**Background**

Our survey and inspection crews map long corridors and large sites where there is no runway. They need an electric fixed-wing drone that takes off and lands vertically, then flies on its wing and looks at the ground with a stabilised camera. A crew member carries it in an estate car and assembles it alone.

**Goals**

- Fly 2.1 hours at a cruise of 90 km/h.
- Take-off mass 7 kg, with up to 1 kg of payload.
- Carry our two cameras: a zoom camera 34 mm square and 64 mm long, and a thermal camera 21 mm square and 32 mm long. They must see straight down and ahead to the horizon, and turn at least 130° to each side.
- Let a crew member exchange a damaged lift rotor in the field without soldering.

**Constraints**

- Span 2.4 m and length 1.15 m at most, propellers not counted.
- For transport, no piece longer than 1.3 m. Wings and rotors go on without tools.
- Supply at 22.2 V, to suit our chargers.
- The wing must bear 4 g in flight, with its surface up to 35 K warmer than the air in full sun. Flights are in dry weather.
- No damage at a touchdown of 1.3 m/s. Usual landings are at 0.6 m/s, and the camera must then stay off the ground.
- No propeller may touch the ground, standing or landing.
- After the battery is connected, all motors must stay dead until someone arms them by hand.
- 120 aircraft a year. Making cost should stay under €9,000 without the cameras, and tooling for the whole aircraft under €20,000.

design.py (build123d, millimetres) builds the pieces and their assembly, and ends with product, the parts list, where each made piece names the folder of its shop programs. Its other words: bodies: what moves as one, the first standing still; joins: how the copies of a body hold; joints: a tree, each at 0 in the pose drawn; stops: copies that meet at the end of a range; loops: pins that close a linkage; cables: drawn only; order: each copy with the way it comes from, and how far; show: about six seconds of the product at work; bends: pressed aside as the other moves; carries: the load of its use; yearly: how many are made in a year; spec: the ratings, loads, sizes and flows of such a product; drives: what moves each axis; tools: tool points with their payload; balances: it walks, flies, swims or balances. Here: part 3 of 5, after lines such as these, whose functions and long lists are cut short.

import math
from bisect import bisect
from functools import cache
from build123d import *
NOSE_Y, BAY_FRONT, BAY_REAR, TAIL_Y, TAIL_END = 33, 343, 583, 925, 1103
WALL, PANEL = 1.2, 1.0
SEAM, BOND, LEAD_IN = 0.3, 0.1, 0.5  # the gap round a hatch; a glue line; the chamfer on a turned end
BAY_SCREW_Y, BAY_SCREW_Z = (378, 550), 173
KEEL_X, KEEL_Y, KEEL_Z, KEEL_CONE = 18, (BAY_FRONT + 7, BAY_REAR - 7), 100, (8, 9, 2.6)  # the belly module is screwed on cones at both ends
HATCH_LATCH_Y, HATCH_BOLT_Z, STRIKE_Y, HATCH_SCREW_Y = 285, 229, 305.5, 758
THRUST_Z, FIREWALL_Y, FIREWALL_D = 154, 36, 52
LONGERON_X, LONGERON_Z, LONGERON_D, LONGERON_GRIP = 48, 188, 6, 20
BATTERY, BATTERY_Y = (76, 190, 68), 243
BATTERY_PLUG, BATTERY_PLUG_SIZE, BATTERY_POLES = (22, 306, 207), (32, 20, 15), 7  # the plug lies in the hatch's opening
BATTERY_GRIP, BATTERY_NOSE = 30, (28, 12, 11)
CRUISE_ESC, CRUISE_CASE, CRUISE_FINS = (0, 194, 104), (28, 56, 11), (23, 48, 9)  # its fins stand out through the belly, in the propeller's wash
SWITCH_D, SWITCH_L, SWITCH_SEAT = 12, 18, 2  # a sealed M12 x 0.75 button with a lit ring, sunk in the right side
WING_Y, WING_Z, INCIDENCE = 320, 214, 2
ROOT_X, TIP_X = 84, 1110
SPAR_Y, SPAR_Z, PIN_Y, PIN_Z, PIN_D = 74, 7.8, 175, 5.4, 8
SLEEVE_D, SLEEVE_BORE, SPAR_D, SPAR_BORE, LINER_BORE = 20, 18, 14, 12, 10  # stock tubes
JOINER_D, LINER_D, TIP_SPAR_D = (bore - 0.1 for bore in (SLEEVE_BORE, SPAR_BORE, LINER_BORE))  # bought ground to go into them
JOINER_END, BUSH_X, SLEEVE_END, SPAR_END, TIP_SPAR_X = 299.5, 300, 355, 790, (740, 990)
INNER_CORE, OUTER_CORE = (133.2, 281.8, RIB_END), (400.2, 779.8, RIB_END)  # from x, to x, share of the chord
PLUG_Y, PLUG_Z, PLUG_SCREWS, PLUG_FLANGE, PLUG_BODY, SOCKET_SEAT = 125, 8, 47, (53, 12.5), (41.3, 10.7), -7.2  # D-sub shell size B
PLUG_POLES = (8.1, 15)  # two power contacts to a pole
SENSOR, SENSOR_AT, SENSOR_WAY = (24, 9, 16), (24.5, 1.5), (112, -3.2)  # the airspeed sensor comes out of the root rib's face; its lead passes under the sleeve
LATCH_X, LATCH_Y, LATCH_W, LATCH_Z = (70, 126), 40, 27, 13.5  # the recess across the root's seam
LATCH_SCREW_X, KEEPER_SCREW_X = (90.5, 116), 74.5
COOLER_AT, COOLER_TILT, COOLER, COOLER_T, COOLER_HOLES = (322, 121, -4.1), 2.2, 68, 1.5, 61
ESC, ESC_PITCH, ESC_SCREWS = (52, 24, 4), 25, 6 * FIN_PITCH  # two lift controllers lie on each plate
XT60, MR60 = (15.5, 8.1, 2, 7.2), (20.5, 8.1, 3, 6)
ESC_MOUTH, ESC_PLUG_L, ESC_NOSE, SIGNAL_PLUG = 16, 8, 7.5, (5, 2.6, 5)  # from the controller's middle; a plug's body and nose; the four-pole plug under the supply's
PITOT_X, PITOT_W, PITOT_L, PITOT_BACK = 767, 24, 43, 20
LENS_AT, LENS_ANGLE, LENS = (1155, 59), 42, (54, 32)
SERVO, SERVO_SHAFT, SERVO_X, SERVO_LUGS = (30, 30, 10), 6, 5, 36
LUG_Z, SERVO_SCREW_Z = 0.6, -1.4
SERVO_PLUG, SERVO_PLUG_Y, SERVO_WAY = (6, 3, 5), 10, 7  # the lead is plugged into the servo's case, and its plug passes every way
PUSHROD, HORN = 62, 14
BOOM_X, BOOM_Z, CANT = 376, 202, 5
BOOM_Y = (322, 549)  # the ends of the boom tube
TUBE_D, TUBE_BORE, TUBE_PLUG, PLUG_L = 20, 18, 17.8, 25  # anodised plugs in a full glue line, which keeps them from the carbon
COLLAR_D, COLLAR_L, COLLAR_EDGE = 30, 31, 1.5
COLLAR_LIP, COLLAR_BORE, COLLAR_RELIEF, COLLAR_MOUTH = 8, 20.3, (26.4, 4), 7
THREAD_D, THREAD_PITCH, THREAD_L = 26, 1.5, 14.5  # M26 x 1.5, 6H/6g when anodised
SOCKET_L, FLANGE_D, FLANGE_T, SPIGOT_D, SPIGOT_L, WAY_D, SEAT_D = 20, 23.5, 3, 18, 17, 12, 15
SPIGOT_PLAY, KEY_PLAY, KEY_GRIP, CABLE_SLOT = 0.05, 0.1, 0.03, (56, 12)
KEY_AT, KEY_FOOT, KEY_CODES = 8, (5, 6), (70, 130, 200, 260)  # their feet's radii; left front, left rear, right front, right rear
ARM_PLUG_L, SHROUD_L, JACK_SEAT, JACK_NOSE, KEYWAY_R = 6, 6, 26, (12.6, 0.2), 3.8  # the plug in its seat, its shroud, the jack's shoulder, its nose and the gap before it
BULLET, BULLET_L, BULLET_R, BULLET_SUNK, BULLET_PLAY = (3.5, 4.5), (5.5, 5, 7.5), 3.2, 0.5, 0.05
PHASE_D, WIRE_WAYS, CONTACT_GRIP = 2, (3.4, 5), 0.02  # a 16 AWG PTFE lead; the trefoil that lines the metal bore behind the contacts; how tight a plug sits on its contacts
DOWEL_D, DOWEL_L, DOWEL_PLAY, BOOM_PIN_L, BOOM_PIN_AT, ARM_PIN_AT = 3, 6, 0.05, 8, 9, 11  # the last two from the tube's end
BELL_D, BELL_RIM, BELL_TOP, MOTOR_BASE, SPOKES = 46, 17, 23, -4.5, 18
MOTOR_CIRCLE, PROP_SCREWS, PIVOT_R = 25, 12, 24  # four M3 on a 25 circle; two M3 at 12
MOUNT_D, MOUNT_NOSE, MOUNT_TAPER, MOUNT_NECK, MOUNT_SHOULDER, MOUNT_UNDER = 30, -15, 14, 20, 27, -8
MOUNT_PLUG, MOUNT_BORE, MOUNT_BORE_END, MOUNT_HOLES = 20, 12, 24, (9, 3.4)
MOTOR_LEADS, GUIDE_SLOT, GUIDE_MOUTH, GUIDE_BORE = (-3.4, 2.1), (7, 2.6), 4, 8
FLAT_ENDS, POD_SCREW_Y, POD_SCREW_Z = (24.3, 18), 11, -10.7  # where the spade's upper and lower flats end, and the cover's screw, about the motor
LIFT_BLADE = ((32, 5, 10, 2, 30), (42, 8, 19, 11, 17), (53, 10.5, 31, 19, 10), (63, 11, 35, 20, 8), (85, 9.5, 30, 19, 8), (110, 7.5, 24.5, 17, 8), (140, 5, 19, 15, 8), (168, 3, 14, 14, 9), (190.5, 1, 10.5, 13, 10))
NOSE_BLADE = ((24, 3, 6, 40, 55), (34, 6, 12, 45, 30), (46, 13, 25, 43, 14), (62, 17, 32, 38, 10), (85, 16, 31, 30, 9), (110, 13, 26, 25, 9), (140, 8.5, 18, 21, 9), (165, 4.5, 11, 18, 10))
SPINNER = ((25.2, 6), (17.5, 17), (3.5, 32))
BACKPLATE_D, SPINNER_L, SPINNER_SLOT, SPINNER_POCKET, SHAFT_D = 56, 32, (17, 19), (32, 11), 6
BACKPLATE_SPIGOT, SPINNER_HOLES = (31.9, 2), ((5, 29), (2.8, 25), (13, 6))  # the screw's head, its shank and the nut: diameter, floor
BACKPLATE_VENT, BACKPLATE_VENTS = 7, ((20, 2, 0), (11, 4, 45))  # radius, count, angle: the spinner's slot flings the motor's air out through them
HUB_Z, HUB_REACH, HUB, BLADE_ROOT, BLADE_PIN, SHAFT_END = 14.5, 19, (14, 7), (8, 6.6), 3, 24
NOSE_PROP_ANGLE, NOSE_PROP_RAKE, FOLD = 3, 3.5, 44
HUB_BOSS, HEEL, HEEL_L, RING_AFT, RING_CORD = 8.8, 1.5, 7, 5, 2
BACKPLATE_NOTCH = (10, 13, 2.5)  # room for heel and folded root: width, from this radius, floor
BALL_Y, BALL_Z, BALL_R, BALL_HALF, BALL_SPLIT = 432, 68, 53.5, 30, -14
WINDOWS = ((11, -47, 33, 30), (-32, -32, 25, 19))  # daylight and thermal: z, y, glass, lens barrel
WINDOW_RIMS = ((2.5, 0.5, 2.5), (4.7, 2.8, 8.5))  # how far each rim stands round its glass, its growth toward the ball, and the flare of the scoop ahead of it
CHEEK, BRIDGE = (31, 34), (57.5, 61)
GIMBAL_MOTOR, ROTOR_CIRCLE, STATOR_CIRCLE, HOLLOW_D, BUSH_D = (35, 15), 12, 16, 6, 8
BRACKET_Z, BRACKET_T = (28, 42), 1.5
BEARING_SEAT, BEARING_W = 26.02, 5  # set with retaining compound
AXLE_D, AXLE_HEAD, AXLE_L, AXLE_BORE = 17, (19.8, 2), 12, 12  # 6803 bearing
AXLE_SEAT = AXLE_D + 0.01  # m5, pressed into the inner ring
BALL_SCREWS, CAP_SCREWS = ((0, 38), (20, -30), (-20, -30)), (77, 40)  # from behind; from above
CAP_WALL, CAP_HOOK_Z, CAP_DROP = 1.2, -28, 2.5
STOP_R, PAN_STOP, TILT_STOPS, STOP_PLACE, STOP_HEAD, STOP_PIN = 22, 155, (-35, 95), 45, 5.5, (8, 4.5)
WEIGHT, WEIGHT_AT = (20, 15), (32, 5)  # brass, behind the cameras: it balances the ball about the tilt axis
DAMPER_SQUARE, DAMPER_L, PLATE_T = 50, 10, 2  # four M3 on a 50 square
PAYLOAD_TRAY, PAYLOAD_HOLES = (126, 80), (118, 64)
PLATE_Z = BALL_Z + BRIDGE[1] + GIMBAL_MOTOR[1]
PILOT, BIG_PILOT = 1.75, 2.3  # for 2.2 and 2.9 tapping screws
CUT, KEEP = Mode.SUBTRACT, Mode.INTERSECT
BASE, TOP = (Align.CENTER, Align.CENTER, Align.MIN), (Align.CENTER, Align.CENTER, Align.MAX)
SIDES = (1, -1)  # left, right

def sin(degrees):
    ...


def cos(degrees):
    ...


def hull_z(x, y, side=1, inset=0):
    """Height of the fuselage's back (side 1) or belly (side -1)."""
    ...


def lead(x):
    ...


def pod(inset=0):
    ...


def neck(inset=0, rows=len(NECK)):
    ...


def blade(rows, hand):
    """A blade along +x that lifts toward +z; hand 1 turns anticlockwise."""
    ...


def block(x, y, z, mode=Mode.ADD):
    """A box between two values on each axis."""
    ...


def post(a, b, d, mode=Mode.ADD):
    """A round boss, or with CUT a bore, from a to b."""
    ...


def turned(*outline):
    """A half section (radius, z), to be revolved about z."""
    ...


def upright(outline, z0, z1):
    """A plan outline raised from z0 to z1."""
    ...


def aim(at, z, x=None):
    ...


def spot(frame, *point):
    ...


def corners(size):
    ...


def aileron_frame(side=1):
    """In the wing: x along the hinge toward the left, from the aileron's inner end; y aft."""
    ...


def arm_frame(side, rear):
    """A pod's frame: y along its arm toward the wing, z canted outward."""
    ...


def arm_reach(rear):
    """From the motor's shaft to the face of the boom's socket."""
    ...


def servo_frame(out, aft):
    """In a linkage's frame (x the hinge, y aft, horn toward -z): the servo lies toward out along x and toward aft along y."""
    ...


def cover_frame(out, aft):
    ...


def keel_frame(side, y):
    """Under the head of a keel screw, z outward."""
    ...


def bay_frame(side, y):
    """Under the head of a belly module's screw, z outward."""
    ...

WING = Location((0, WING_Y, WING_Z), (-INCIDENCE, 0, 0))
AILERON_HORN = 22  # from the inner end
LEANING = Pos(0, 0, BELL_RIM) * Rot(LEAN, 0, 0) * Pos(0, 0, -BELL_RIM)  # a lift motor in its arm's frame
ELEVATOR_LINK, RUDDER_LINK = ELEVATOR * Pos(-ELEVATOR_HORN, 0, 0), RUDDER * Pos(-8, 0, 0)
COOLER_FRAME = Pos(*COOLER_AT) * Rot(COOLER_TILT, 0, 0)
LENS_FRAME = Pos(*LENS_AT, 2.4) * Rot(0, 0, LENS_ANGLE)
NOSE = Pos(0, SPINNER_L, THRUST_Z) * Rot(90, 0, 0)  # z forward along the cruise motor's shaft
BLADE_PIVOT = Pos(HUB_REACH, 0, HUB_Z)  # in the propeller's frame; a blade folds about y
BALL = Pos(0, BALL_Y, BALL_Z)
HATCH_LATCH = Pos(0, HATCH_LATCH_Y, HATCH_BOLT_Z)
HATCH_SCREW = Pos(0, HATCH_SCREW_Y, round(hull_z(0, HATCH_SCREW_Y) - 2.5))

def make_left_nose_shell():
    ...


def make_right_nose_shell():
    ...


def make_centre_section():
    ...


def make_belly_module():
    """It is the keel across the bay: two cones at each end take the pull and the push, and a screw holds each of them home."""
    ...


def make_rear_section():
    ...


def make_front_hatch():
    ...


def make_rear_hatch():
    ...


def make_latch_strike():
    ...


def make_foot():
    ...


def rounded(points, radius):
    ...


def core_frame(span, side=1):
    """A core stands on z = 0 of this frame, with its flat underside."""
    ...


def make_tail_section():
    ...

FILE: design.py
def make_arm_ferrule():
    """z toward the boom from the flange's face, x down. It has a hole for every station's key, and takes one."""
    r, back, seat = (SPIGOT_D - SPIGOT_PLAY) / 2, -FLANGE_T - PLUG_L, SPIGOT_L - ARM_PLUG_L
    with BuildPart() as p:
        revolve(turned((SEAT_D / 2, SPIGOT_L), (r - LEAD_IN, SPIGOT_L), (r, SPIGOT_L - LEAD_IN), (r, 0), (FLANGE_D / 2, 0), (FLANGE_D / 2, -FLANGE_T), (TUBE_PLUG / 2, -FLANGE_T),
                       (TUBE_PLUG / 2, back + LEAD_IN), (TUBE_PLUG / 2 - LEAD_IN, back), (WAY_D / 2, back), (WAY_D / 2, seat), (SEAT_D / 2, seat)))
        with Locations(*[Rot(0, 0, angle) for angle in (0, *KEY_CODES)]):
            post((0, 0, KEY_AT), (FLANGE_D, 0, KEY_AT), DOWEL_D - KEY_GRIP, CUT)
        post((0, 0, -FLANGE_T - ARM_PIN_AT), (FLANGE_D, 0, -FLANGE_T - ARM_PIN_AT), DOWEL_D + DOWEL_PLAY, CUT)
    return p.part

def make_collar():
    """z from its open end to its lip."""
    r, deep, (relief_d, relief_l) = COLLAR_D / 2, COLLAR_L - COLLAR_LIP, COLLAR_RELIEF
    with BuildPart() as p:
        revolve(turned((relief_d / 2 + LEAD_IN, 0), (r - LEAD_IN, 0), (r, LEAD_IN), (r, COLLAR_L - COLLAR_EDGE), (r - COLLAR_EDGE, COLLAR_L), (COLLAR_BORE / 2, COLLAR_L), (COLLAR_BORE / 2, deep),
                       (relief_d / 2, deep), (relief_d / 2, deep - relief_l), (THREAD_D / 2, deep - relief_l), (THREAD_D / 2, COLLAR_MOUTH + 0.2), (relief_d / 2, COLLAR_MOUTH),
                       (relief_d / 2, 3 * LEAD_IN)))
    return p.part


def make_motor_mount():
    """A leaning spade on a plug, in the pod's frame."""
    end = MOUNT_SHOULDER + MOUNT_PLUG
    with BuildPart() as p:
        with BuildSketch():
            Polygon((0, MOUNT_NOSE), (MOUNT_D / 2, MOUNT_NOSE), (MOUNT_D / 2, MOUNT_TAPER), (TUBE_D / 2, MOUNT_NECK), (TUBE_D / 2, MOUNT_SHOULDER), (TUBE_PLUG / 2, MOUNT_SHOULDER),
                    (TUBE_PLUG / 2, end - LEAD_IN), (TUBE_PLUG / 2 - LEAD_IN, end), (MOUNT_BORE / 2, end), (MOUNT_BORE / 2, MOUNT_BORE_END), (0, MOUNT_BORE_END), align=None)
        revolve(axis=Axis.Y)
        with Locations(LEANING):
            block((-20, 20), (MOUNT_NOSE - 5, FLAT_ENDS[0]), (MOTOR_BASE, 20), CUT)
            block((-20, 20), (MOUNT_NOSE - 5, FLAT_ENDS[1]), (-20, MOUNT_UNDER), CUT)
            post((0, 0, -20), (0, 0, 0), MOUNT_HOLES[0], CUT)
            post((0, POD_SCREW_Y, -20), (0, POD_SCREW_Y, 0), 3, CUT)
            bolt_circle(MOTOR_CIRCLE, MOUNT_HOLES[1], -20, 0)
        post((0, MOUNT_SHOULDER + ARM_PIN_AT, 0), (0, MOUNT_SHOULDER + ARM_PIN_AT, -TUBE_D), DOWEL_D + DOWEL_PLAY, CUT)
    return p.part


def make_lead_guide():
    """It fills the mount's bore, in the pod's frame; the mount's dowel clocks it."""
    end, pin, slot = MOUNT_SHOULDER + MOUNT_PLUG, MOUNT_SHOULDER + ARM_PIN_AT, spot(LEANING, 0, FLAT_ENDS[0] + GUIDE_MOUTH / 2, MOTOR_LEADS[0]).Z
    with BuildPart() as p:
        post((0, MOUNT_SHOULDER, 0), (0, end, 0), MOUNT_BORE - 2 * BOND)
        chamfer(p.edges().sort_by(Axis.Y)[0], LEAD_IN)
        with BuildSketch(Plane.XZ.offset(-MOUNT_SHOULDER)):
            with Locations((0, slot)):
                SlotOverall(*GUIDE_SLOT)
        extrude(amount=-GUIDE_MOUTH, mode=CUT)
        post((0, MOUNT_SHOULDER + GUIDE_MOUTH, 0.8), (0, end, 0.8), GUIDE_BORE, CUT)
        post((0, pin, 0), (0, pin, -TUBE_D), DOWEL_D + 0.3, CUT)
    return p.part


def contact_places():
    """The three contacts of an arm's plug, about its axis; x points down."""
    return [(BULLET_R * cos(angle), BULLET_R * sin(angle)) for angle in (60, 180, 300)]


def arm_connector(plug):
    """A carrier for three bullets; z from the ferrule's end into the socket. Its tail lines the metal bore, and its keyway, on +x, clocks it. The pins stand in a shroud, and the live sockets are sunk."""
    (nose_d, gap), (_, cup, socket) = JACK_NOSE, BULLET_L
    shoulder, end = (-ARM_PLUG_L, -SPIGOT_L - FLANGE_T - PLUG_L) if plug else (JACK_SEAT - SPIGOT_L, SOCKET_L + PLUG_L - SPIGOT_L)
    face, floor = (0, -cup) if plug else (gap, gap + BULLET_SUNK + socket)
    with BuildPart() as p:
        post((0, 0, shoulder), (0, 0, end), WAY_D - BOND)
        block((KEYWAY_R, WAY_D), (-(DOWEL_D + KEY_PLAY) / 2, (DOWEL_D + KEY_PLAY) / 2), (shoulder, end), CUT)
        post((0, 0, shoulder), (0, 0, 0 if plug else SHROUD_L + 0.5), SEAT_D - BOND)
        if plug:
            revolve(turned((nose_d / 2 + 0.15, 0), (SEAT_D / 2 - 0.2, 0), (SEAT_D / 2 - 0.2, SHROUD_L), (nose_d / 2 + 0.15, SHROUD_L)))
        else:
            revolve(turned((0, gap), (nose_d / 2 - 0.4, gap), (nose_d / 2, gap + 0.8), (nose_d / 2, shoulder), (0, shoulder)))
        post((0, 0, shoulder + math.copysign(2, end)), (0, 0, end), WIRE_WAYS[1], CUT)
        for x, y in contact_places():
            post((x, y, face), (x, y, floor), BULLET[1] + BULLET_PLAY, CUT)
            post((x, y, face), (x, y, end), WIRE_WAYS[0], CUT)
    return p.part


def make_arm_plug():
    return arm_connector(True)


def make_arm_jack():
    return arm_connector(False)


def pod_opening(grow=0):
    """The mount goes in through the pod's underside."""
    half = [(MOUNT_D / 2 + grow, MOUNT_NOSE - 1 - grow), (MOUNT_D / 2 + grow, MOUNT_TAPER + 1), (TUBE_D / 2 + 0.4 + grow, MOUNT_SHOULDER - 1), (TUBE_D / 2 + 0.4 + grow, MOUNT_SHOULDER + MOUNT_PLUG + 0.5 + grow)]
    return upright(rounded(half + [(-x, y) for x, y in half[::-1]], 1), -20, -4 + 4 * (grow == 0))


@cache
def pod_shell():
    with BuildPart() as p:
        add(pod())
        add(neck())
        add(pod(PANEL), mode=CUT)
        post(spot(LEANING, 0, 0, 0), spot(LEANING, 0, 0, 25), BELL_D + 1.4, CUT)
        post((0, MOUNT_NECK - 1, 0), (0, 70, 0), TUBE_D + 0.2, CUT)
    return p.part


def make_motor_pod():
    with BuildPart() as p:
        add(pod_shell())
        add(pod_opening(), mode=CUT)
    return p.part


def make_pod_cover():
    with BuildPart() as p:
        add(pod_shell())
        add(pod_opening(-0.2), mode=KEEP)
        with Locations(LEANING * Pos(0, POD_SCREW_Y, 0)):  # the motor's own screws bear on metal; the cover has this one
            post((0, 0, -12.7), (0, 0, MOUNT_UNDER), 8.4)
            post((0, 0, -16), (0, 0, POD_SCREW_Z), 6.2, CUT)
            post((0, 0, -16), (0, 0, 0), 3.4, CUT)
        with BuildSketch(Plane.XY.offset(-14)):
            with Locations((0, -2.2)), GridLocations(1, 4.4, 1, 4):
                SlotOverall(7.5, 2.4)
        extrude(amount=5, mode=CUT)
    return p.part


# ======================================================================== Spinner
def make_spinner():
    with BuildPart() as p:
        with BuildSketch(Plane.XZ):
            with BuildLine():
                ThreePointArc(*SPINNER)
                Polyline(SPINNER[2], (0, SPINNER_L), (0, SPINNER[0][1]), SPINNER[0])
            make_face()
        revolve()
        top = SPINNER_L
        for d, floor in SPINNER_HOLES:
            post((0, 0, floor), (0, 0, top), d, CUT)
            top = floor
        post((0, 0, 0), (0, 0, SPINNER_POCKET[1]), SPINNER_POCKET[0], CUT)
        block((-30, 30), (-SPINNER_SLOT[0] / 2, SPINNER_SLOT[0] / 2), (0, SPINNER_SLOT[1]), CUT)
    return p.part


def make_backplate():
    (r, z), pilot, top = SPINNER[0], BACKPLATE_SPIGOT[0] / 2, SPINNER[0][1] + BACKPLATE_SPIGOT[1]
    with BuildPart() as p:  # its spigot centres the spinner
        revolve(turned((SHAFT_D / 2, 0), (BACKPLATE_D / 2, 0), (r, z), (pilot, z), (pilot, top - LEAD_IN), (pilot - LEAD_IN, top), (SHAFT_D / 2, top)))
        for ring in BACKPLATE_VENTS:
            with PolarLocations(*ring):
                Hole(BACKPLATE_VENT / 2)
        wide, inner, floor = BACKPLATE_NOTCH
        with BuildSketch(Plane.XY.offset(floor)):
            with PolarLocations(inner + BACKPLATE_D / 2, 2):
                SlotOverall(BACKPLATE_D, wide)
        extrude(amount=top, mode=CUT)
    return p.part


# ======================================================================== Gimbal
def window_rim(r, growth, lip):
    with BuildPart() as p:
        Cone(r, r + growth, 22, align=BASE)
        fillet(p.edges().sort_by(Axis.Z)[0], lip)
    return p.part


@cache
def ball_shell():
    with BuildPart() as room:
        Sphere(BALL_R - 1.5, rotation=(0, 90, 0))
        Box(2 * BALL_HALF - 5, 120, 120, mode=KEEP)
        for (z, y, glass, barrel), (_, _, flare) in zip(WINDOWS, WINDOW_RIMS):  # the cameras' sockets
            post((0, y, z), (0, y + 10, z), glass + 6, CUT)
            with Locations(aim((0, y, z), (0, -1, 0))):
                Cone(glass / 2 + 3, glass / 2 + 3 + flare, 25, align=BASE, mode=CUT)
        post((-BALL_HALF, 0, 0), (-BALL_HALF + 5, 0, 0), AXLE_D + 6, CUT)
        post((-BALL_HALF, 0, -STOP_R), (-BALL_HALF + 6, 0, -STOP_R), DOWEL_D + 4, CUT)
        post((0, WEIGHT_AT[0] + 3, WEIGHT_AT[1]), (0, 60, WEIGHT_AT[1]), WEIGHT[0] + 2.6, CUT)
        for x, z in BALL_SCREWS:
            post((x, -60, z), (x, 60, z), 7, CUT)
    with BuildPart() as p:
        Sphere(BALL_R, rotation=(0, 90, 0))
        Box(2 * BALL_HALF, 120, 120, mode=KEEP)
        fillet([face.outer_wire().edges()[0] for face in p.faces().filter_by(GeomType.PLANE)], 3)
        for (z, y, glass, barrel), (rim, growth, _) in zip(WINDOWS, WINDOW_RIMS):
            add(aim((0, y - 1, z), (0, 1, 0)) * window_rim(glass / 2 + rim, growth, rim / 2))
        add(room, mode=CUT)
    return p.part


def make_ball_front():
    with BuildPart() as p:
        add(ball_shell())
        split(bisect_by=Plane.XZ.offset(-BALL_SPLIT))
        for (z, y, glass, barrel), (_, _, flare) in zip(WINDOWS, WINDOW_RIMS):
            with Locations(aim((0, y, z), (0, -1, 0))):
                Cone(glass / 2 + 1, glass / 2 + 1 + flare, 25, align=BASE, mode=CUT)
                Cylinder(glass / 2 + BOND, 2, align=TOP, mode=CUT)
                Cylinder(barrel / 2 + BOND, 12, align=TOP, mode=CUT)
        for x, z in BALL_SCREWS:
            post((x, BALL_SPLIT, z), (x, BALL_SPLIT - 7, z), PILOT, CUT)
    return p.part


def make_ball_rear():
    lip = math.sqrt((BALL_R - 1.7) ** 2 - (BALL_SPLIT - 3) ** 2)
    with BuildPart() as p:
        add(ball_shell())
        split(bisect_by=Plane.XZ.offset(-BALL_SPLIT), keep=Keep.BOTTOM)
        for side in SIDES:  # two tongues locate the front shell
            block((side * (BALL_HALF - 2.65), side * (BALL_HALF - 4)), (BALL_SPLIT - 3, BALL_SPLIT + 2), (-lip + 12, lip - 12))
            block((side * (BALL_HALF - 2), side * (BALL_HALF - 4)), (BALL_SPLIT, BALL_SPLIT + 2), (-lip + 12, lip - 12))
        for x, z in BALL_SCREWS:
            post((x, BALL_SPLIT, z), (x, 60, z), 2.5, CUT)
            post((x, BALL_SPLIT + 1.5, z), (x, 60, z), 5, CUT)
        post((-BALL_HALF - 1, 0, 0), (0, 0, 0), AXLE_D + BOND, CUT)
        post((-BALL_HALF - 1, 0, -STOP_R), (STOP_PIN[1] - BALL_HALF, 0, -STOP_R), DOWEL_D + BOND, CUT)
        post((0, *WEIGHT_AT), (0, WEIGHT_AT[0] + WEIGHT[1], WEIGHT_AT[1]), WEIGHT[0] + 2 * BOND, CUT)
        with Locations(Plane.YZ.offset(BALL_HALF)):
            Cylinder(HOLLOW_D / 2, 8, mode=CUT)
            with PolarLocations(ROTOR_CIRCLE / 2, 4, 45):
                Cylinder(1.1, 8, mode=CUT)
    return p.part


def make_balance_weight():
    with BuildPart() as p:
        Cylinder(WEIGHT[0] / 2, WEIGHT[1], align=BASE)
    return p.part


def yoke_form(inset=0):
    """A ball below the tilt axis, a drum above it."""
    r = BALL_R - inset
    with BuildPart() as p:
        with BuildSketch(Plane.YZ):
            with BuildLine():
                CenterArc((0, 0), r, -90, 90)
                Polyline((r, 0), (r, BRIDGE[1] - inset), (0, BRIDGE[1] - inset), (0, -r))
            make_face()
        revolve(axis=Axis.Z)
    return p.part


def make_gimbal_yoke():
    with BuildPart() as p:
        add(yoke_form())
        Box(2 * CHEEK[1], 120, 140, mode=KEEP)
        block((-CHEEK[0], CHEEK[0]), (-60, 60), (-60, BRIDGE[0]), CUT)
        for end in SIDES:  # the bridge, with a rib under each edge
            block((-CHEEK[0], CHEEK[0]), (end * 22, end * 60), (0, 70), CUT)
            block((-CHEEK[0], CHEEK[0]), (end * 22, end * 20), (BRIDGE[0] - 5, BRIDGE[0]))
        post((CHEEK[0] - 1, 0, 0), (CHEEK[1] + 1, 0, 0), GIMBAL_MOTOR[0] + 2, CUT)
        for z in BRACKET_Z:
            post((CHEEK[1], 0, z), (BALL_HALF + GIMBAL_MOTOR[1], 0, z), 8)
            post((CHEEK[1] + 3, 0, z), (BALL_R, 0, z), PILOT, CUT)
        post((-CHEEK[1], 0, 0), (-CHEEK[0] - 1 - BEARING_W, 0, 0), 31)
        post((-CHEEK[0] - 1, 0, 0), (-BALL_R, 0, 0), BEARING_SEAT, CUT)
        post((0, 0, 0), (-BALL_R, 0, 0), 24, CUT)
        with Locations((0, 0, BRIDGE[1])):
            Cylinder(HOLLOW_D / 2, 8, mode=CUT)
            with PolarLocations(ROTOR_CIRCLE / 2, 4, 45):
                Cylinder(1.1, 8, mode=CUT)
        block((-CHEEK[1] - 1, CHEEK[1] + 1), (-3, 3), (BRIDGE[0] - 5, BRIDGE[0] + 1), CUT)  # cable way
        for x, y in corners(CAP_SCREWS):  # each cap drops into a hook, and is screwed to two lugs
            block((math.copysign(CHEEK[0], x), x + math.copysign(3, x)), (y - 3, y + 3), (BRIDGE[1] - 8.5, BRIDGE[1] - CAP_WALL))
            post((x, y, BRIDGE[1] - 9), (x, y, BRIDGE[1]), PILOT, CUT)
        for side in SIDES:
            block((side * CHEEK[0], side * (CHEEK[1] + 4)), (-4, 4), (CAP_HOOK_Z - 2, CAP_HOOK_Z))
            block((side * (CHEEK[1] + 2.3), side * (CHEEK[1] + 4)), (-4, 4), (CAP_HOOK_Z, CAP_HOOK_Z + CAP_DROP))
        half = 180 - PAN_STOP - math.degrees(math.asin(STOP_HEAD / 2 / STOP_R))
        with BuildSketch(Plane.XZ.rotated((0, 0, STOP_PLACE + 180 - half))):  # the pan stop's post
            with Locations((STOP_R, BRIDGE[1] - 1)):
                Rectangle(4.4, GIMBAL_MOTOR[1] + 0.4, align=(Align.CENTER, Align.MIN))
        revolve(axis=Axis.Z, revolution_arc=2 * half)
        play = 0.3
        short = math.degrees(play / STOP_R)
        with BuildSketch(Plane.YZ.offset(-CHEEK[0])):  # the tilt stop's slot
            with BuildLine(mode=Mode.PRIVATE) as arc:
                CenterArc((0, 0), STOP_R, TILT_STOPS[0] - 90 + short, TILT_STOPS[1] - TILT_STOPS[0] - 2 * short)
            SlotArc(arc.edge(), DOWEL_D + 2 * play)
        extrude(amount=CHEEK[0] - CHEEK[1], mode=CUT)
    return p.part


def make_cheek_cap():
    with BuildPart() as room:
        add(yoke_form(CAP_WALL))
        block((CHEEK[1] - 1, CHEEK[1] + 2), (-60, 60), (CAP_HOOK_Z + 0.4, CAP_HOOK_Z + 4.4), CUT)  # the bar behind the hook
    with BuildPart() as p:
        add(yoke_form())
        add(room, mode=CUT)
        split(bisect_by=Plane.YZ.offset(CHEEK[1]))
        for x, y in corners(CAP_SCREWS)[:2]:
            post((x, y, BRIDGE[1] - 3), (x, y, BRIDGE[1]), 2.5, CUT)
    return p.part


def make_tilt_bracket():
    with BuildPart() as p:
        with BuildSketch():
            Circle(STATOR_CIRCLE / 2 + 3.5)
            with Locations((0, BRACKET_Z[1] / 2)):
                SlotCenterToCenter(BRACKET_Z[1], 12, rotation=90)
            Circle(HOLLOW_D / 2, mode=CUT)
            with PolarLocations(STATOR_CIRCLE / 2, 4, 45):
                Circle(1.1, mode=CUT)
            with Locations(*[(0, z) for z in BRACKET_Z]):
                Circle(1.2, mode=CUT)
        extrude(amount=BRACKET_T)
    return p.part


def make_tilt_axle():
    r, (head, thick) = AXLE_SEAT / 2, AXLE_HEAD
    with BuildPart() as p:
        revolve(turned((AXLE_BORE / 2, -thick), (head / 2, -thick), (head / 2, 0), (r, 0), (r, AXLE_L - LEAD_IN), (r - LEAD_IN, AXLE_L), (AXLE_BORE / 2, AXLE_L)))
    return p.part


def make_gimbal_plate():
    with BuildPart() as p:
        with BuildSketch():
            RectangleRounded(DAMPER_SQUARE + 12, DAMPER_SQUARE + 12, 6)
            with PolarLocations(DAMPER_SQUARE / 2 + 14, 4):
                Circle(19, mode=CUT)
            Circle(BUSH_D / 2, mode=CUT)
            with PolarLocations(STATOR_CIRCLE / 2, 4, 45):
                Circle(1.1, mode=CUT)
            with GridLocations(DAMPER_SQUARE, DAMPER_SQUARE, 2, 2):
                Circle(1.7, mode=CUT)
            with PolarLocations(STOP_R, 1, STOP_PLACE):
                Circle(1.6, mode=CUT)
        extrude(amount=PLATE_T)
    return p.part


def make_payload_tray():
    with BuildPart() as p:
        with BuildSketch():
            RectangleRounded(*PAYLOAD_TRAY, 4)
            Circle(20, mode=CUT)
            with GridLocations(DAMPER_SQUARE, DAMPER_SQUARE, 2, 2):
                Circle(1.7, mode=CUT)
            with Locations(*corners(PAYLOAD_HOLES)):
                Circle(1.6, mode=CUT)
            with Locations((-43, 0)):
                RectangleRounded(18, 50, 6, mode=CUT)
        extrude(amount=PLATE_T)
    return p.part


# ======================================================================== Standard parts
@cache
def screw(d, length, head_d, head_h, dome=0, point=0):
    """The head's bearing face at z = 0, the shank toward -z."""
    tip = (0.1 * d, -length) if point else (0.38 * d, -length)
    with BuildPart() as p:
        revolve(turned((0, -length), tip, (d / 2, -length + (0.8 if point else 0.12) * d), (d / 2, 0), (head_d / 2, 0), (head_d / 2, head_h * (0.3 if dome else 0.9)),
                       *[(head_d * 0.42, head_h * 0.68)] * bool(dome), (head_d * (0.27 if dome else 0.46), head_h), (0, head_h)))
        with BuildSketch(Plane.XY.offset(head_h)):
            if point:
                Rectangle(0.9 * d, 0.22 * d)
                Rectangle(0.22 * d, 0.9 * d)
            else:
                RegularPolygon(0.33 * d, 6, major_radius=False)
        extrude(amount=-0.55 * head_h, mode=CUT)
    return p.part


def make_cap_screw(d, length):
    return screw(d, length, {2: 3.8, 2.5: 4.5, 3: 5.5}[d], d)


def make_button_screw(d, length):
    return screw(d, length, 1.9 * d, 0.55 * d, dome=True)


def make_pan_screw(d, length):
    return screw(d, length, 2 * d, 0.8 * d, dome=True)


def make_tapping_screw(d, length):
    return screw(d, length, 1.9 * d, 0.83 * d, dome=True, point=True)


def make_nut(d, flats, high):
    with BuildPart() as p:
        with BuildSketch():
            RegularPolygon(flats / 2, 6, major_radius=False)
            Circle(d / 2, mode=CUT)
        extrude(amount=high)
    return p.part


def make_lock_nut():
    """M2, with a nylon ring."""
    with BuildPart() as p:
        add(make_nut(2, 4, 1.6))
        with Locations((0, 0, 1.6)):
            Cone(1.9, 1.6, 0.6, align=BASE)
        Hole(1)
    return p.part


def make_tube(d, bore, length, align=BASE):
    """Carbon tube or rod, a dowel, an insert or a bearing's ring."""
    with BuildPart() as p:
        Cylinder(d / 2, length, align=align)
        if bore:
            Hole(bore / 2)
    return p.part


def make_bearing_outer_ring():
    """6803, with its shields."""
    with BuildPart() as p:
        revolve(turned((13, 0), (13, 5), (11.55, 5), (11.55, 4.7), (10, 4.7), (10, 0.3), (11.55, 0.3), (11.55, 0)))
    return p.part


def cable_slot(inset=0):  # the motor leads go into the boom here
    with BuildPart() as p:
        with BuildSketch(Plane.XZ):
            with Locations((0, WING_Y + COOLER_AT[1] - BOOM_Y[0])):
                SlotOverall(CABLE_SLOT[0] - 2 * inset, CABLE_SLOT[1] - 2 * inset, rotation=90)
        extrude(amount=-TUBE_D)
    return p.part


def make_boom_tube():
    length = BOOM_Y[1] - BOOM_Y[0]
    with BuildPart() as p:
        add(make_tube(TUBE_D, TUBE_BORE, length))
        add(cable_slot(), mode=CUT)
        for z in (BOOM_PIN_AT, length - BOOM_PIN_AT):
            post((0, 0, z), (0, -TUBE_D, z), DOWEL_D + DOWEL_PLAY, CUT)
    return p.part


def arm_length(rear):
    return arm_reach(rear) - FLANGE_T - MOUNT_SHOULDER


def make_arm_tube(rear):
    """Its two dowel holes lie in line, on +x."""
    with BuildPart() as p:
        add(make_tube(TUBE_D, TUBE_BORE, arm_length(rear)))
        for z in (ARM_PIN_AT, arm_length(rear) - ARM_PIN_AT):
            post((0, 0, z), (TUBE_D, 0, z), DOWEL_D + DOWEL_PLAY, CUT)
    return p.part


def make_slot_edging():
    with BuildPart() as p:
        add(make_tube(TUBE_D, TUBE_BORE - 1, BOOM_Y[1] - BOOM_Y[0]))
        add(cable_slot(0.05), mode=KEEP)
        add(cable_slot(0.9), mode=CUT)
    return p.part


def make_o_ring(bore, cord):
    with BuildPart() as p:
        Torus((bore + cord) / 2, cord / 2)
    return p.part


# ======================================================================== Bought units
def bolt_circle(d, hole, z0, z1):
    with PolarLocations(d / 2, 4, 45):
        post((0, 0, z0), (0, 0, z1), hole, CUT)


def tapped(points, d, pitch, z0, z1):
    return [{"male": False, "d": d, "pitch": pitch, "from": [x, y, z0], "to": [x, y, z1]} for x, y in points]


def on_circle(d):
    return corners((d * cos(45), d * cos(45)))


def make_lift_stator():
    with BuildPart() as p:
        revolve(turned((4, MOTOR_BASE), (17, MOTOR_BASE), (18, MOTOR_BASE + 1), (18, 1), (6.5, 1), (6.5, 4), (12, 4), (12, 14), (6.5, 14), (6.5, 16), (2.05, 16), (2.05, -2.5), (4, -2.5)))
        with Locations((0, 0, 9)), PolarLocations(15.5, SPOKES):  # wound teeth
            Box(9, 3.4, 10)
        bolt_circle(MOTOR_CIRCLE, 3, MOTOR_BASE, 1)
    return p.part


def make_lift_rotor():
    r = BELL_D / 2
    with BuildPart() as p:
        revolve(turned((0, -4), (3.5, -4), (3.5, -2.6), (2, -2.6), (2, 16.1), (8.5, 16.1), (8.5, BELL_TOP - 2.2), (r - 2.6, BELL_RIM - 1.2), (r - 2.6, 2), (r, 2), (r, BELL_RIM), (r - 1, BELL_RIM + 1),
                       (9.5, BELL_TOP), (2, BELL_TOP), (2, BELL_TOP + 3), (0, BELL_TOP + 3)))
        with BuildSketch(Plane.XY.offset(15)):
            with PolarLocations(0, SPOKES):
                Polygon((10.5, -0.9), (r - 2.8, -2.5), (r - 2.8, 2.5), (10.5, 0.9), align=None)
        extrude(amount=10, mode=CUT)
        for side in SIDES:
            post((side * PROP_SCREWS / 2, 0, BELL_TOP - 5), (side * PROP_SCREWS / 2, 0, BELL_TOP), 3, CUT)
    return p.part


def make_lift_propeller(hand):
    """Two blades on pivots between two bars; z from the motor's top."""
    with BuildPart() as p:
        for z, thick in ((0, 2.5), (6.5, 1.8)):
            with BuildSketch(Plane.XY.offset(z)):
                SlotCenterToCenter(2 * PIVOT_R, 11)
                if z == 0:
                    Circle(9.5)
                    Circle(2.05, mode=CUT)
                with GridLocations(PROP_SCREWS, 1, 2, 1):
                    Circle(3.1 if z else 1.6, mode=CUT)
            extrude(amount=thick)
        with PolarLocations(0, 2):
            post((PIVOT_R, 0, 2.5), (PIVOT_R, 0, 6.5), 10)
            post((PIVOT_R, 0, -1.2), (PIVOT_R, 0, 9.6), 6)
            block((PIVOT_R, LIFT_BLADE[0][0] + 2), (-4.6, 4.6), (2.7, 6.3))
            add(Pos(0, 0, 4.5) * blade(LIFT_BLADE, hand))
    return p.part


def make_cruise_stator():
    face, bore = SPINNER_L - FIREWALL_Y - 3, SHAFT_D / 2 + 0.05
    with BuildPart() as p:
        revolve(turned((bore, face), (19, face), (21, face - 2), (21, face - 6), (7, face - 6), (7, face - 10), (17.5, face - 10), (17.5, face - 32), (bore, face - 32)))
        bolt_circle(MOTOR_CIRCLE, 3, face, face - 6)
        with PolarLocations(16.5, 4):
            post((0, 0, face), (0, 0, face - 6), 5, CUT)
    return p.part


def make_cruise_rotor():
    face = SPINNER_L - FIREWALL_Y - 3
    r, end = SHAFT_D / 2, SHAFT_END
    with BuildPart() as p:
        revolve(turned((0, face - 40), (14, face - 40), (21, face - 35), (21, face - 6.6), (18, face - 6.6), (18, face - 34), (4, face - 34), (4, face - 32.1), (r, face - 32.1), (r, face + 0.1),
                       (4.5, face + 0.1), (4.5, 0), (r, 0), (r, end), (1.25, end), (1.25, end - 8.5), (0, end - 8.5)))
        with PolarLocations(12, 6):
            post((0, 0, face - 41), (0, 0, face - 33), 7, CUT)
        block((-3, 3), (r - 0.4, 4), (HUB_Z - 2.5, HUB_Z + 1.8), CUT)  # the set screw's flat
    return p.part


def make_propeller_yoke():
    """A bar with a fork and a pin at each end. The fork's floor stops the blade when it is open, and the slope behind that stops its heel when it is folded."""
    (wide, thick), fork = HUB, BLADE_ROOT[0] / 2 + 0.1
    with BuildPart() as p:
        with BuildSketch(Plane.XZ):
            with Locations((0, HUB_Z)):
                SlotCenterToCenter(2 * HUB_REACH, thick)
        extrude(amount=wide / 2, both=True)
        post((0, 0, SPINNER[0][1] + BACKPLATE_SPIGOT[1]), (0, 0, HUB_Z), HUB_BOSS)
        for pivot in (BLADE_PIVOT, Rot(0, 0, 180) * BLADE_PIVOT):
            with Locations(pivot):
                block((-thick / 2, thick), (-fork, fork), (-thick, thick), CUT)
                with Locations(Rot(0, FOLD, 0)):
                    block((-HEEL, thick), (-fork, fork), (-HEEL_L, 0), CUT)
                post((0, -wide / 2, 0), (0, wide / 2, 0), BLADE_PIN)
                for side in SIDES:
                    post((0, side * wide / 2, 0), (0, side * (wide / 2 + 0.8), 0), 5)
        post((0, 0, 0), (0, 0, SHAFT_END), SHAFT_D + 0.04, CUT)
        post((0, 0, HUB_Z), (0, wide, HUB_Z), 3, CUT)
    return p.part


def make_nose_blade():
    """About its pin, open."""
    (wide, thick), floor, groove = BLADE_ROOT, HUB[1] / 2, (HUB_BOSS + RING_CORD) / 2 + 0.1
    with BuildPart() as p:
        with BuildSketch(Plane.XZ):
            Circle(thick / 2)
            Polygon((-floor, 1), (0, 0), (0, -2.6), (4, -2.6), (4, thick / 2), (-floor, thick / 2), align=None)
            Polygon((-HEEL, 0), (-HEEL, -HEEL_L), (HEEL + 0.7, -HEEL_L), (HEEL + 0.7, 0), align=None)
        extrude(amount=wide / 2, both=True)
        for x, z, size in ((4, 0.35, (wide, 5.9, 1.5)), (17, 1, (3.4, 2.2, 0.9))):
            with BuildSketch(Plane.YZ.offset(x)):
                with Locations((0, z)):
                    RectangleRounded(*size)
        loft()
        add(Rot(0, -NOSE_PROP_RAKE, 0) * Pos(-HUB_REACH, 0, 0) * blade(NOSE_BLADE, 1))
        with Locations((HEEL + RING_CORD / 2 - groove, 0, -RING_AFT)):  # the ring presses into its groove
            Torus(groove + 0.1, RING_CORD / 2, mode=CUT)
        post((0, -wide, 0), (0, wide, 0), BLADE_PIN + 0.06, CUT)
    return p.part


def make_blade_ring():
    """As it lies, stretched over both heels."""
    wide = HUB_BOSS + RING_CORD + 0.2
    with BuildPart() as p:
        with BuildSketch(mode=Mode.PRIVATE) as course:
            SlotOverall(2 * (HUB_REACH + HEEL) + RING_CORD, wide)
        with BuildSketch(Plane.YZ.shift_origin((0, wide / 2, 0))):
            Circle(RING_CORD / 2)
        sweep(path=course.wire())
    return p.part


def make_case(size, radius=2, fins=0, sockets=0):
    """A boxed unit standing on z = 0, with cooling fins on top or sockets along its edge."""
    with BuildPart() as p:
        with BuildSketch():
            RectangleRounded(*size[:2], radius)
        extrude(amount=size[2])
        if fins:
            with Locations((0, 0, size[2])), GridLocations(1, size[1] / (fins + 1), 1, fins):
                Box(size[0] - 8, 1.4, 3, mode=CUT)
        if sockets:
            with Locations((0, 0, size[2])), GridLocations(size[0] - 12, (size[1] - 8) / sockets, 2, sockets):
                Box(4.2, 8, 8, mode=CUT)
    return p.part


def make_battery_strap():
    with BuildPart() as p:
        with BuildSketch(Plane.XZ):
            with Locations((0, BATTERY[2] / 2 - 1)):
                RectangleRounded(BATTERY[0] + 2.4, BATTERY[2] + 4.4, 1.4)
                Rectangle(BATTERY[0], BATTERY[2] + 2, mode=CUT)
        extrude(amount=10, both=True)
    return p.part


def keyed(plane, wide, high):
    """The section of a plug that goes in one way only: two corners are cut off."""
    with BuildSketch(plane) as section:
        Rectangle(wide, high)
        chamfer(section.vertices().group_by(Axis.X)[-1], 0.3 * high)
    return section.sketch


def make_battery_connector(plug):
    """Two 7 bullets; the mating face at y = 0, the plug ahead of it. The plug is the live half: its contacts are sockets, sunk in its nose."""
    (wide, long, high), (nose_w, nose_l, nose_h), play = BATTERY_PLUG_SIZE, BATTERY_NOSE, 0 if plug else 0.2
    with BuildPart() as p:
        block((-wide / 2, wide / 2), (-BATTERY_GRIP, 0) if plug else (0, long), (-high / 2, high / 2))
        extrude(keyed(Plane.XZ, nose_w + play, nose_h + play), nose_l + play, (0, 1, 0), mode=Mode.ADD if plug else CUT)
        for side in SIDES:
            post((side * BATTERY_POLES, 2, 0), (side * BATTERY_POLES, nose_l + play, 0), 7 - CONTACT_GRIP * plug, CUT if plug else Mode.ADD)
        if plug:
            with Locations((0, -BATTERY_GRIP / 2 - 2, 0)), GridLocations(wide, 5, 2, 4):  # ribs for the fingers
                Cylinder(1.5, high, mode=CUT)
    return p.part


def make_cruise_controller():
    with BuildPart() as p:
        add(make_case(CRUISE_CASE))
        with GridLocations((CRUISE_FINS[0] - 1.2) / 5, 1, 6, 1):
            Box(1.2, *CRUISE_FINS[1:], align=TOP)
    return p.part


def controller_port(end):
    """At the mouth of a lift controller's socket, x the way that the plug goes in: the supply's at end -1, the motor's at end 1."""
    return Pos(end * ESC_MOUTH, 0, ESC[2] + XT60[1] / 2) * Rot(0, 0, 90 + 90 * end)


SIGNAL_PORT = Pos(-ESC[0] / 2, 0, ESC[2] / 2 + 0.3)


def poles(plug):
    return [plug[3] * (k - (plug[2] - 1) / 2) for k in range(plug[2])]


def make_lift_controller():
    """Its flat heat spreader lies on z = 0."""
    with BuildPart() as p:
        add(make_case(ESC))
        for end, plug in ((-1, XT60), (1, MR60)):
            port, (wide, high, *_) = controller_port(end), plug
            with Locations(port):
                block((0, ESC_MOUTH - 0.5), (-wide / 2, wide / 2), (-high / 2, high / 2))
            extrude(keyed(Plane(port * Plane.YZ.location), wide - 2, high - 2), ESC_NOSE + 0.2, mode=CUT)
            for y in poles(plug):
                post(spot(port, 1, y, 0), spot(port, ESC_NOSE + 1, y, 0), BULLET[0])
            post((end * ESC_SCREWS / 2, 0, 0), (end * ESC_SCREWS / 2, 0, ESC[2]), 2, CUT)
        add(SIGNAL_PORT * make_signal_plug(0), mode=CUT)
    return p.part


def make_controller_plug(plug):
    wide, high, *_ = plug
    with BuildPart() as p:
        block((-ESC_PLUG_L, 0), (-wide / 2, wide / 2), (0.05 - high / 2, high / 2))
        extrude(keyed(Plane.YZ, wide - 2.1, high - 2.1), ESC_NOSE)
        for y in poles(plug):
            post((0.5, y, 0), (ESC_NOSE, y, 0), BULLET[0] - CONTACT_GRIP, CUT)
    return p.part


def make_signal_plug(grip=CONTACT_GRIP):
    with BuildPart() as p:
        extrude(keyed(Plane.YZ, SIGNAL_PLUG[0] + grip, SIGNAL_PLUG[1] + grip), SIGNAL_PLUG[2])
        if grip:
            block((-1, 0), (-SIGNAL_PLUG[0] / 2 - 0.5, SIGNAL_PLUG[0] / 2 + 0.5), (-SIGNAL_PLUG[1] / 2, SIGNAL_PLUG[1] / 2))
    return p.part

def make_root_connector(plug):
    """D-sub 9W4, mated with 6.7 between the flanges; x outward from the wing's root."""
    flange, body = ((0.5, 1.5), (1.5, 9.5)) if plug else ((SOCKET_SEAT, SOCKET_SEAT + 1), (SOCKET_SEAT - 8, SOCKET_SEAT))
    with BuildPart() as p:
        for x, (wide, high) in ((flange, PLUG_FLANGE), (body, PLUG_BODY)):
            block(x, (-wide / 2, wide / 2), (-high / 2, high / 2))
        if plug:
            block((-5.5, 0.5), (-20, 20), (-4.7, 4.7))
            block((-5.5, 0.5), (-19.4, 19.4), (-4.1, 4.1), CUT)
        else:
            block((flange[1], 0), (-19.2, 19.2), (-3.95, 3.95))
        for end in SIDES:
            for y in PLUG_POLES:
                post((0.5, end * y, 0), (-5, end * y, 0), 3.6 if plug else 3.7, Mode.ADD if plug else CUT)
            post((flange[0], end * PLUG_SCREWS / 2, 0), (flange[1], end * PLUG_SCREWS / 2, 0), 3.05, CUT)
    return p.part


def make_bullet_pin():
    """The sprung pin on +z, the solder cup on -z."""
    (pin, body), (long, cup, _) = (d / 2 for d in BULLET), BULLET_L
    with BuildPart() as p:
        revolve(turned((0, -1), (1.5, -1), (1.5, -cup), (body, -cup), (body, 0), (pin, 0), (pin, long - 0.8), (pin - 0.6, long), (0, long)))
    return p.part


def make_bullet_socket():
    """Its mouth on z = 0, the solder cup at the other end."""
    bore, body, (pin, _, long) = (BULLET[0] - CONTACT_GRIP) / 2, BULLET[1] / 2, BULLET_L
    with BuildPart() as p:
        revolve(turned((0, pin - 0.4), (bore, pin - 0.4), (bore, 0.2), (bore + 0.2, 0), (body, 0), (body, long), (1.5, long), (1.5, pin), (0, pin)))
    return p.part


def make_wing_latch():
    """An over-centre draw latch, shut; z from the recess's floor."""
    inner, outer = LATCH_SCREW_X
    with BuildPart() as p:
        with BuildSketch():
            with Locations(((inner + outer) / 2, 0)):
                SlotCenterToCenter(outer - inner, 7.5)
                Rectangle(17, 15)
            with Locations((inner, 0), (outer, 0)):
                Circle(1.2, mode=CUT)
        extrude(amount=1)
        with BuildSketch(Plane.XZ):  # the lever
            with BuildLine():
                Polyline((inner + 4, 5), (inner + 4, 1), (outer - 7, 1), (outer - 7, 3.6), (outer - 3, 4.8), (outer - 3, 5.8))
                ThreePointArc((outer - 3, 5.8), (inner + 11, 6.6), (inner + 4, 5))
            make_face()
        extrude(amount=5.5, both=True)
        with BuildSketch(Plane.XY.offset(2.2)):  # the wire loop
            with Locations((KEEPER_SCREW_X + 16, 0)):
                RectangleRounded(26, 17, 4)
                RectangleRounded(22.8, 13.8, 2.4, mode=CUT)
        extrude(amount=1.6)
    return p.part


def make_latch_keeper():
    hook = KEEPER_SCREW_X + 4.6
    with BuildPart() as p:
        block((KEEPER_SCREW_X - 3, ROOT_X - 1), (-6, 6), (0, 1))
        block((hook, hook + 2), (-4, 4), (1, 5.6))
        post((KEEPER_SCREW_X, 0, 0), (KEEPER_SCREW_X, 0, 1), 2.4, CUT)
    return p.part


def make_hatch_latch():
    """A spring bolt with an upright handle; the bolt lies on the y axis."""
    top = round(hull_z(0, HATCH_LATCH_Y + 14) - HATCH_BOLT_Z + 0.3, 1)
    with BuildPart() as p:
        block((-6, 6), (-14, 14), (-3, top))
        block((-8.5, 8.5), (-16.5, 16.5), (2, 3))
        block((-1.2, 1.2), (-1, 9.2), (2, top), CUT)
        post((0, 14, 0), (0, STRIKE_Y + 2.5 - HATCH_LATCH_Y, 0), 3)
        post((0, 8, 0), (0, 8, 18.5), 2)
    return p.part


def make_antenna():
    with BuildPart() as p:
        revolve(turned((5.5, 0), (13.2, 0), (13.2, 16), (12, 18), (12, 53), (11, 54), (0, 54), (0, 9), (3.175, 9), (3.175, 2), (5.5, 2)))
    return p.part


def make_antenna_jack():
    with BuildPart() as p:
        post((0, 0, -13), (0, 0, -6), 4)
        with BuildSketch(Plane.XY.offset(-6)):
            RegularPolygon(4.5, 6, major_radius=False)
        extrude(amount=2)
        post((0, 0, -4), (0, 0, 8), 6.35)
    return p.part


def make_radio_aerial():
    """Its quarter wave stands inside the nylon tail cone."""
    with BuildPart() as p:
        revolve(turned((0, -4), (3, -4), (4.5, -2.5), (4.5, 0), (2, 0), (2, 31), (0, 31)))
    return p.part


def make_arming_switch():
    """Its head seals on the seat; two of its four pins are the ring's."""
    r = SWITCH_D / 2
    with BuildPart() as p:
        revolve(turned((0, 4 - SWITCH_L), (r - 0.8, 4 - SWITCH_L), (r - 0.8, -10), (r, -10), (r, 0), (r + 1, 0), (r + 1, 1), (r - 0.6, 1.5), (4.4, 1.5), (4.4, 1.2), (3.6, 1.2), (3.6, 1.6), (0, 1.6)))
        with Locations((0, 0, -SWITCH_L)), GridLocations(2, 1, 4, 1):
            Box(0.5, 2, 4, align=BASE)
    return p.part


def make_pitot():
    """z forward from the leading edge."""
    with BuildPart() as p:
        revolve(turned((1, -9), (3, -9), (3, 2), (5, 2), (5, 6), (3, 7.5), (3, PITOT_L - 9), (1.8, PITOT_L), (1, PITOT_L)))
    return p.part


def make_tip_light():
    with BuildPart() as p:
        revolve(turned((0, 0), (2.9, 0), (2.9, 1), (2.5, 1), (2.5, 6.1), (2.1, 7.4), (1.2, 8.3), (0.4, 8.6), (0, 8.6)))
        block((-1.5, 1.5), (-0.25, 0.25), (-4, 0))
    return p.part


@cache
def make_servo_plug(grip=CONTACT_GRIP):
    """In the servo's frame, flush with its case."""
    with BuildPart() as p:
        extrude(keyed(Plane.YZ.offset(SERVO_X).shift_origin((SERVO_X, SERVO[1] / 2 - SERVO_SHAFT + SERVO_PLUG_Y, 0)), SERVO_PLUG[0] + grip, SERVO_PLUG[1] + grip), SERVO_PLUG[2])
    return p.part


def make_servo_case():
    """The shaft on the x axis, the case toward +x and +y."""
    middle = SERVO[1] / 2 - SERVO_SHAFT
    with BuildPart() as p:
        with Locations((SERVO_X + SERVO[0] / 2, middle, 0)):
            Box(*SERVO)
            with BuildSketch(Plane((SERVO_X + SERVO[0] / 2, middle, 0))):
                SlotCenterToCenter(SERVO_LUGS, 6.5, rotation=90)
                with GridLocations(1, SERVO_LUGS, 1, 2):
                    Circle(1.2, mode=CUT)
        extrude(amount=LUG_Z, both=True)
        add(make_servo_plug(0), mode=CUT)
        post((SERVO_X, 0, 0), (SERVO_X + 8, 0, 0), 4.1, CUT)
        post((SERVO_X + 3, 0, 0), (SERVO_X + 5.2, 0, 0), 8.2, CUT)
    return p.part


def make_servo_arm():
    with BuildPart() as p:
        with BuildSketch(Plane.YZ):
            with Locations((0, -HORN / 2)):
                SlotCenterToCenter(HORN, 5.6, rotation=90)
            with Locations((0, -HORN)):
                Circle(1.1, mode=CUT)
        extrude(amount=2)
        post((0, 0, 0), (SERVO_X - 0.1, 0, 0), 6.4)
        post((0, 0, 0), (SERVO_X + 7.5, 0, 0), 4)
        post((SERVO_X + 3.1, 0, 0), (SERVO_X + 5.1, 0, 0), 8)  # the output gear
    return p.part


def make_pushrod():
    with BuildPart() as p:
        post((2.5, 0, 0), (PUSHROD - 2.5, 0, 0), 2)
        for x, inward in ((0, 1), (PUSHROD, -1)):
            post((x, 0, -1.5), (x, 0, 1.5), 6.4)
            post((x + inward * 2.3, 0, 0), (x + inward * 13, 0, 0), 2.9)
            post((x, 0, -2), (x, 0, 2), 4.04, CUT)
    return p.part


def make_link_ball():
    with BuildPart() as p:
        revolve(turned((1.05, 0), (2.5, 0), (2.5, 0.4), (2, 0.4), (2, 3.6), (2.5, 3.6), (2.5, 4), (1.05, 4)))
    return p.part


def make_gimbal_rotor():
    r, high = GIMBAL_MOTOR[0] / 2, GIMBAL_MOTOR[1]
    with BuildPart() as p:
        revolve(turned((HOLLOW_D / 2, 0), (r, 0), (r, 9), (r - 3, 9), (r - 3, 5), (4, 5), (4, high - 2), (5, high - 2), (5, high - 0.5), (HOLLOW_D / 2, high - 0.5)))
        bolt_circle(ROTOR_CIRCLE, 2, 0, 4.6)
    return p.part


def make_gimbal_stator():
    r, high = GIMBAL_MOTOR[0] / 2, GIMBAL_MOTOR[1]
    with BuildPart() as p:
        revolve(turned((4.05, 5.1), (r - 3.4, 5.1), (r - 3.4, 9.4), (r, 9.4), (r, high), (5.4, high), (5.4, high - 2.1), (4.05, high - 2.1)))
        bolt_circle(STATOR_CIRCLE, 2, high, high - 5.2)
    return p.part


def make_damper():
    with BuildPart() as p:
        revolve(turned((1.5, 0), (4.5, 0), (4.5, 1.5), (5.2, DAMPER_L / 2), (4.5, DAMPER_L - 1.5), (4.5, DAMPER_L), (1.5, DAMPER_L), (1.5, DAMPER_L - 4.6), (0, DAMPER_L - 4.6), (0, 4.6), (1.5, 4.6)))
    return p.part


def make_cable_bush():
    """z from the underside of its flange."""
    with BuildPart() as p:
        revolve(turned((HOLLOW_D / 2, -PLATE_T), (BUSH_D / 2 - 0.05, -PLATE_T), (BUSH_D / 2 - 0.05, 0), (5.2, 0), (5.2, 1), (HOLLOW_D / 2, 1)))
    return p.part


def make_camera(barrel, side, length):
    """z backward from the window's front."""
    with BuildPart() as p:
        post((0, 0, 2.2), (0, 0, 12), barrel)
        post((0, 0, 2.2), (0, 0, 4), barrel - 5, CUT)
        with BuildSketch(Plane.XY.offset(10)):
            RectangleRounded(side, side, 3)
        extrude(amount=length)
    return p.part


# ======================================================================== Where the copies stand
UP, DOWN, AFT, AHEAD, LEFT, RIGHT = (Vector(v) for v in ((0, 0, 1), (0, 0, -1), (0, 1, 0), (0, -1, 0), (1, 0, 0), (-1, 0, 0)))
ROTORS = [(side, rear) for side in SIDES for rear in (0, 1)]  # left front, left rear, right front, right rear
ARMS = [arm_frame(*rotor) for rotor in ROTORS]
MOTORS = [arm * LEANING for arm in ARMS]
JOINTS = [arm * Pos(0, arm_reach(rear), 0) for arm, (_, rear) in zip(ARMS, ROTORS)]  # at the sockets' faces
FERRULES = [joint * aim((0, 0, 0), AFT, DOWN) for joint in JOINTS]
KEYS = [ferrule * Rot(0, 0, angle) * aim((foot, 0, KEY_AT), LEFT) for ferrule, code in zip(FERRULES, KEY_CODES) for angle, foot in zip((0, code), KEY_FOOT)]
ROOTS = [WING * Pos(side * ROOT_X, PLUG_Y, PLUG_Z) * Rot(0, 0, 90 - 90 * side) for side in SIDES]
LATCHES = [WING * Pos(0, LATCH_Y, LATCH_Z) * Rot(0, 0, 90 - 90 * side) for side in SIDES]
COOLERS = [WING * Pos((side - 1) * COOLER_AT[0], 0, 0) * COOLER_FRAME for side in SIDES]
ESCS = [plate * Pos(0, end * ESC_PITCH / 2, COOLER_T) * Rot(0, 0, 90 - 90 * side) for plate, side in zip(COOLERS, SIDES) for end in (-1, 1)]
SUPPLY_PLUGS, PHASE_PLUGS, SIGNAL_PLUGS = ([esc * port for esc in ESCS] for port in (controller_port(-1), controller_port(1), SIGNAL_PORT))
ARM_PLUGS = [ferrule * Pos(0, 0, SPIGOT_L) for ferrule in FERRULES]
CORES = [WING * core_frame(span, side) for span in (INNER_CORE, OUTER_CORE) for side in SIDES]
AILERONS = [WING * aileron_frame(side) for side in SIDES]
LIGHTS = [WING * Pos(side * LENS_AT[0], LENS_AT[1], LENS_FRAME.position.Z) * Rot(0, 0, side * LENS_ANGLE) * aim((0, LENS[1] / 2, 0), AHEAD) for side in SIDES]
# Each linkage: its surface, its frame, the ways that its servo lies, its travel
LINKS = [("left aileron", AILERONS[0] * Pos(AILERON_HORN, 0, 0), 1, 1, 20), ("right aileron", AILERONS[1] * Pos(-AILERON_HORN, 0, 0), -1, 1, 20),
         ("elevator", ELEVATOR_LINK, -1, -1, 20), ("rudder", RUDDER_LINK, -1, 1, 25)]
EYES = [frame * aim((0, y, -HORN), (-out, 0, 0), AFT) for _, frame, out, _, _ in LINKS for y in (-PUSHROD, 0)]  # on the arm, then on the horn
COVERS = [frame * cover_frame(out, aft) for _, frame, out, aft, _ in LINKS]
SERVOS = [frame * servo_frame(out, aft) for _, frame, out, aft, _ in LINKS]
PROP = NOSE * Rot(0, 0, -NOSE_PROP_ANGLE)
BLADES = [PROP * Rot(0, 0, angle) * BLADE_PIVOT for angle in (0, 180)]
PAN, TILT = BALL * Pos(0, 0, BRIDGE[1]), BALL * Plane.YZ.offset(BALL_HALF).location
IDLER = BALL * aim((-CHEEK[0] - 1 - BEARING_W, 0, 0), LEFT)
PANES = [BALL * aim((0, y, z), AFT, LEFT) for z, y, _, _ in WINDOWS]
BAY_SCREWS = [bay_frame(side, y) for side in SIDES for y in BAY_SCREW_Y]
KEEL_SCREWS = [keel_frame(side, y) for y in KEEL_Y for side in SIDES]
PAN_PEG = Pos(0, BALL_Y, PLATE_Z) * Rot(0, 0, STOP_PLACE) * Pos(STOP_R, 0, 0)
PITOT = WING * aim((PITOT_X, lead(PITOT_X), 0), AHEAD)
AIRSPEED = WING * aim((ROOT_X + 1, *SENSOR_AT), LEFT, AFT)
BOOMS = [Pos(side * BOOM_X, BOOM_Y[0], BOOM_Z) * Rot(0, side * CANT, 0) * aim((0, 0, 0), AFT, RIGHT) for side in SIDES]
AUTOPILOT_Y, RECEIVER_Y, RADIO_Y, GIMBAL_BOARD_X = 652, 716, 705, 45
FLIP = Rot(0, 180, 0)


def spanwise(side, x, y, z):
    return WING * aim((side * x, y, z), (side, 0, 0))


if __name__ == "__main__":
    small, big = make_tapping_screw(2.2, 6.5), make_tapping_screw(2.9, 9.5)
    m2, m3 = make_pan_screw(2, 6), make_button_screw(3, 6)
    insert_m3, foot, cap = make_tube(4, 3, 4, TOP), make_foot(), make_cheek_cap()
    dowel = make_tube(DOWEL_D, 0, DOWEL_L)
    gimbal_rotor, gimbal_stator = make_gimbal_rotor(), make_gimbal_stator()

    def copies(piece, places):
        return [place * piece for place in places]

    assembly = Compound(children=[
        Location() * make_left_nose_shell(),  # Left nose shell-1
        Location() * make_right_nose_shell(),  # Right nose shell-1
        Location() * make_centre_section(),  # Centre section-1
        Location() * make_rear_section(),  # Rear section-1
        Location() * make_tail_section(),  # Tail section-1
        Location() * make_belly_module(),  # Belly module-1
        Location() * make_front_hatch(),  # Front hatch-1
        Location() * make_rear_hatch(),  # Rear hatch-1
        *copies(make_tube(LONGERON_D, 4, BAY_REAR - BAY_FRONT + 2 * LONGERON_GRIP), [aim((side * LONGERON_X, BAY_FRONT - LONGERON_GRIP, LONGERON_Z), AFT) for side in SIDES]),  # Longeron
        spanwise(1, -ROOT_X, SPAR_Y, SPAR_Z) * make_tube(SLEEVE_D, SLEEVE_BORE, 2 * ROOT_X),  # Centre sleeve-1
        spanwise(1, -JOINER_END, SPAR_Y, SPAR_Z) * make_tube(JOINER_D, 15, 2 * JOINER_END),  # Joiner-1
        HATCH_LATCH * make_hatch_latch(),  # Hatch latch-1
        aim((0, STRIKE_Y + 1.5, HATCH_BOLT_Z), AHEAD, LEFT) * make_latch_strike(),  # Latch strike-1
        *copies(insert_m3, [place * Pos(0, 0, -1.6) for place in BAY_SCREWS] + [HATCH_SCREW * Pos(0, 0, -2)]),  # Cover insert
        *copies(m3, BAY_SCREWS + [HATCH_SCREW]),  # Cover screw
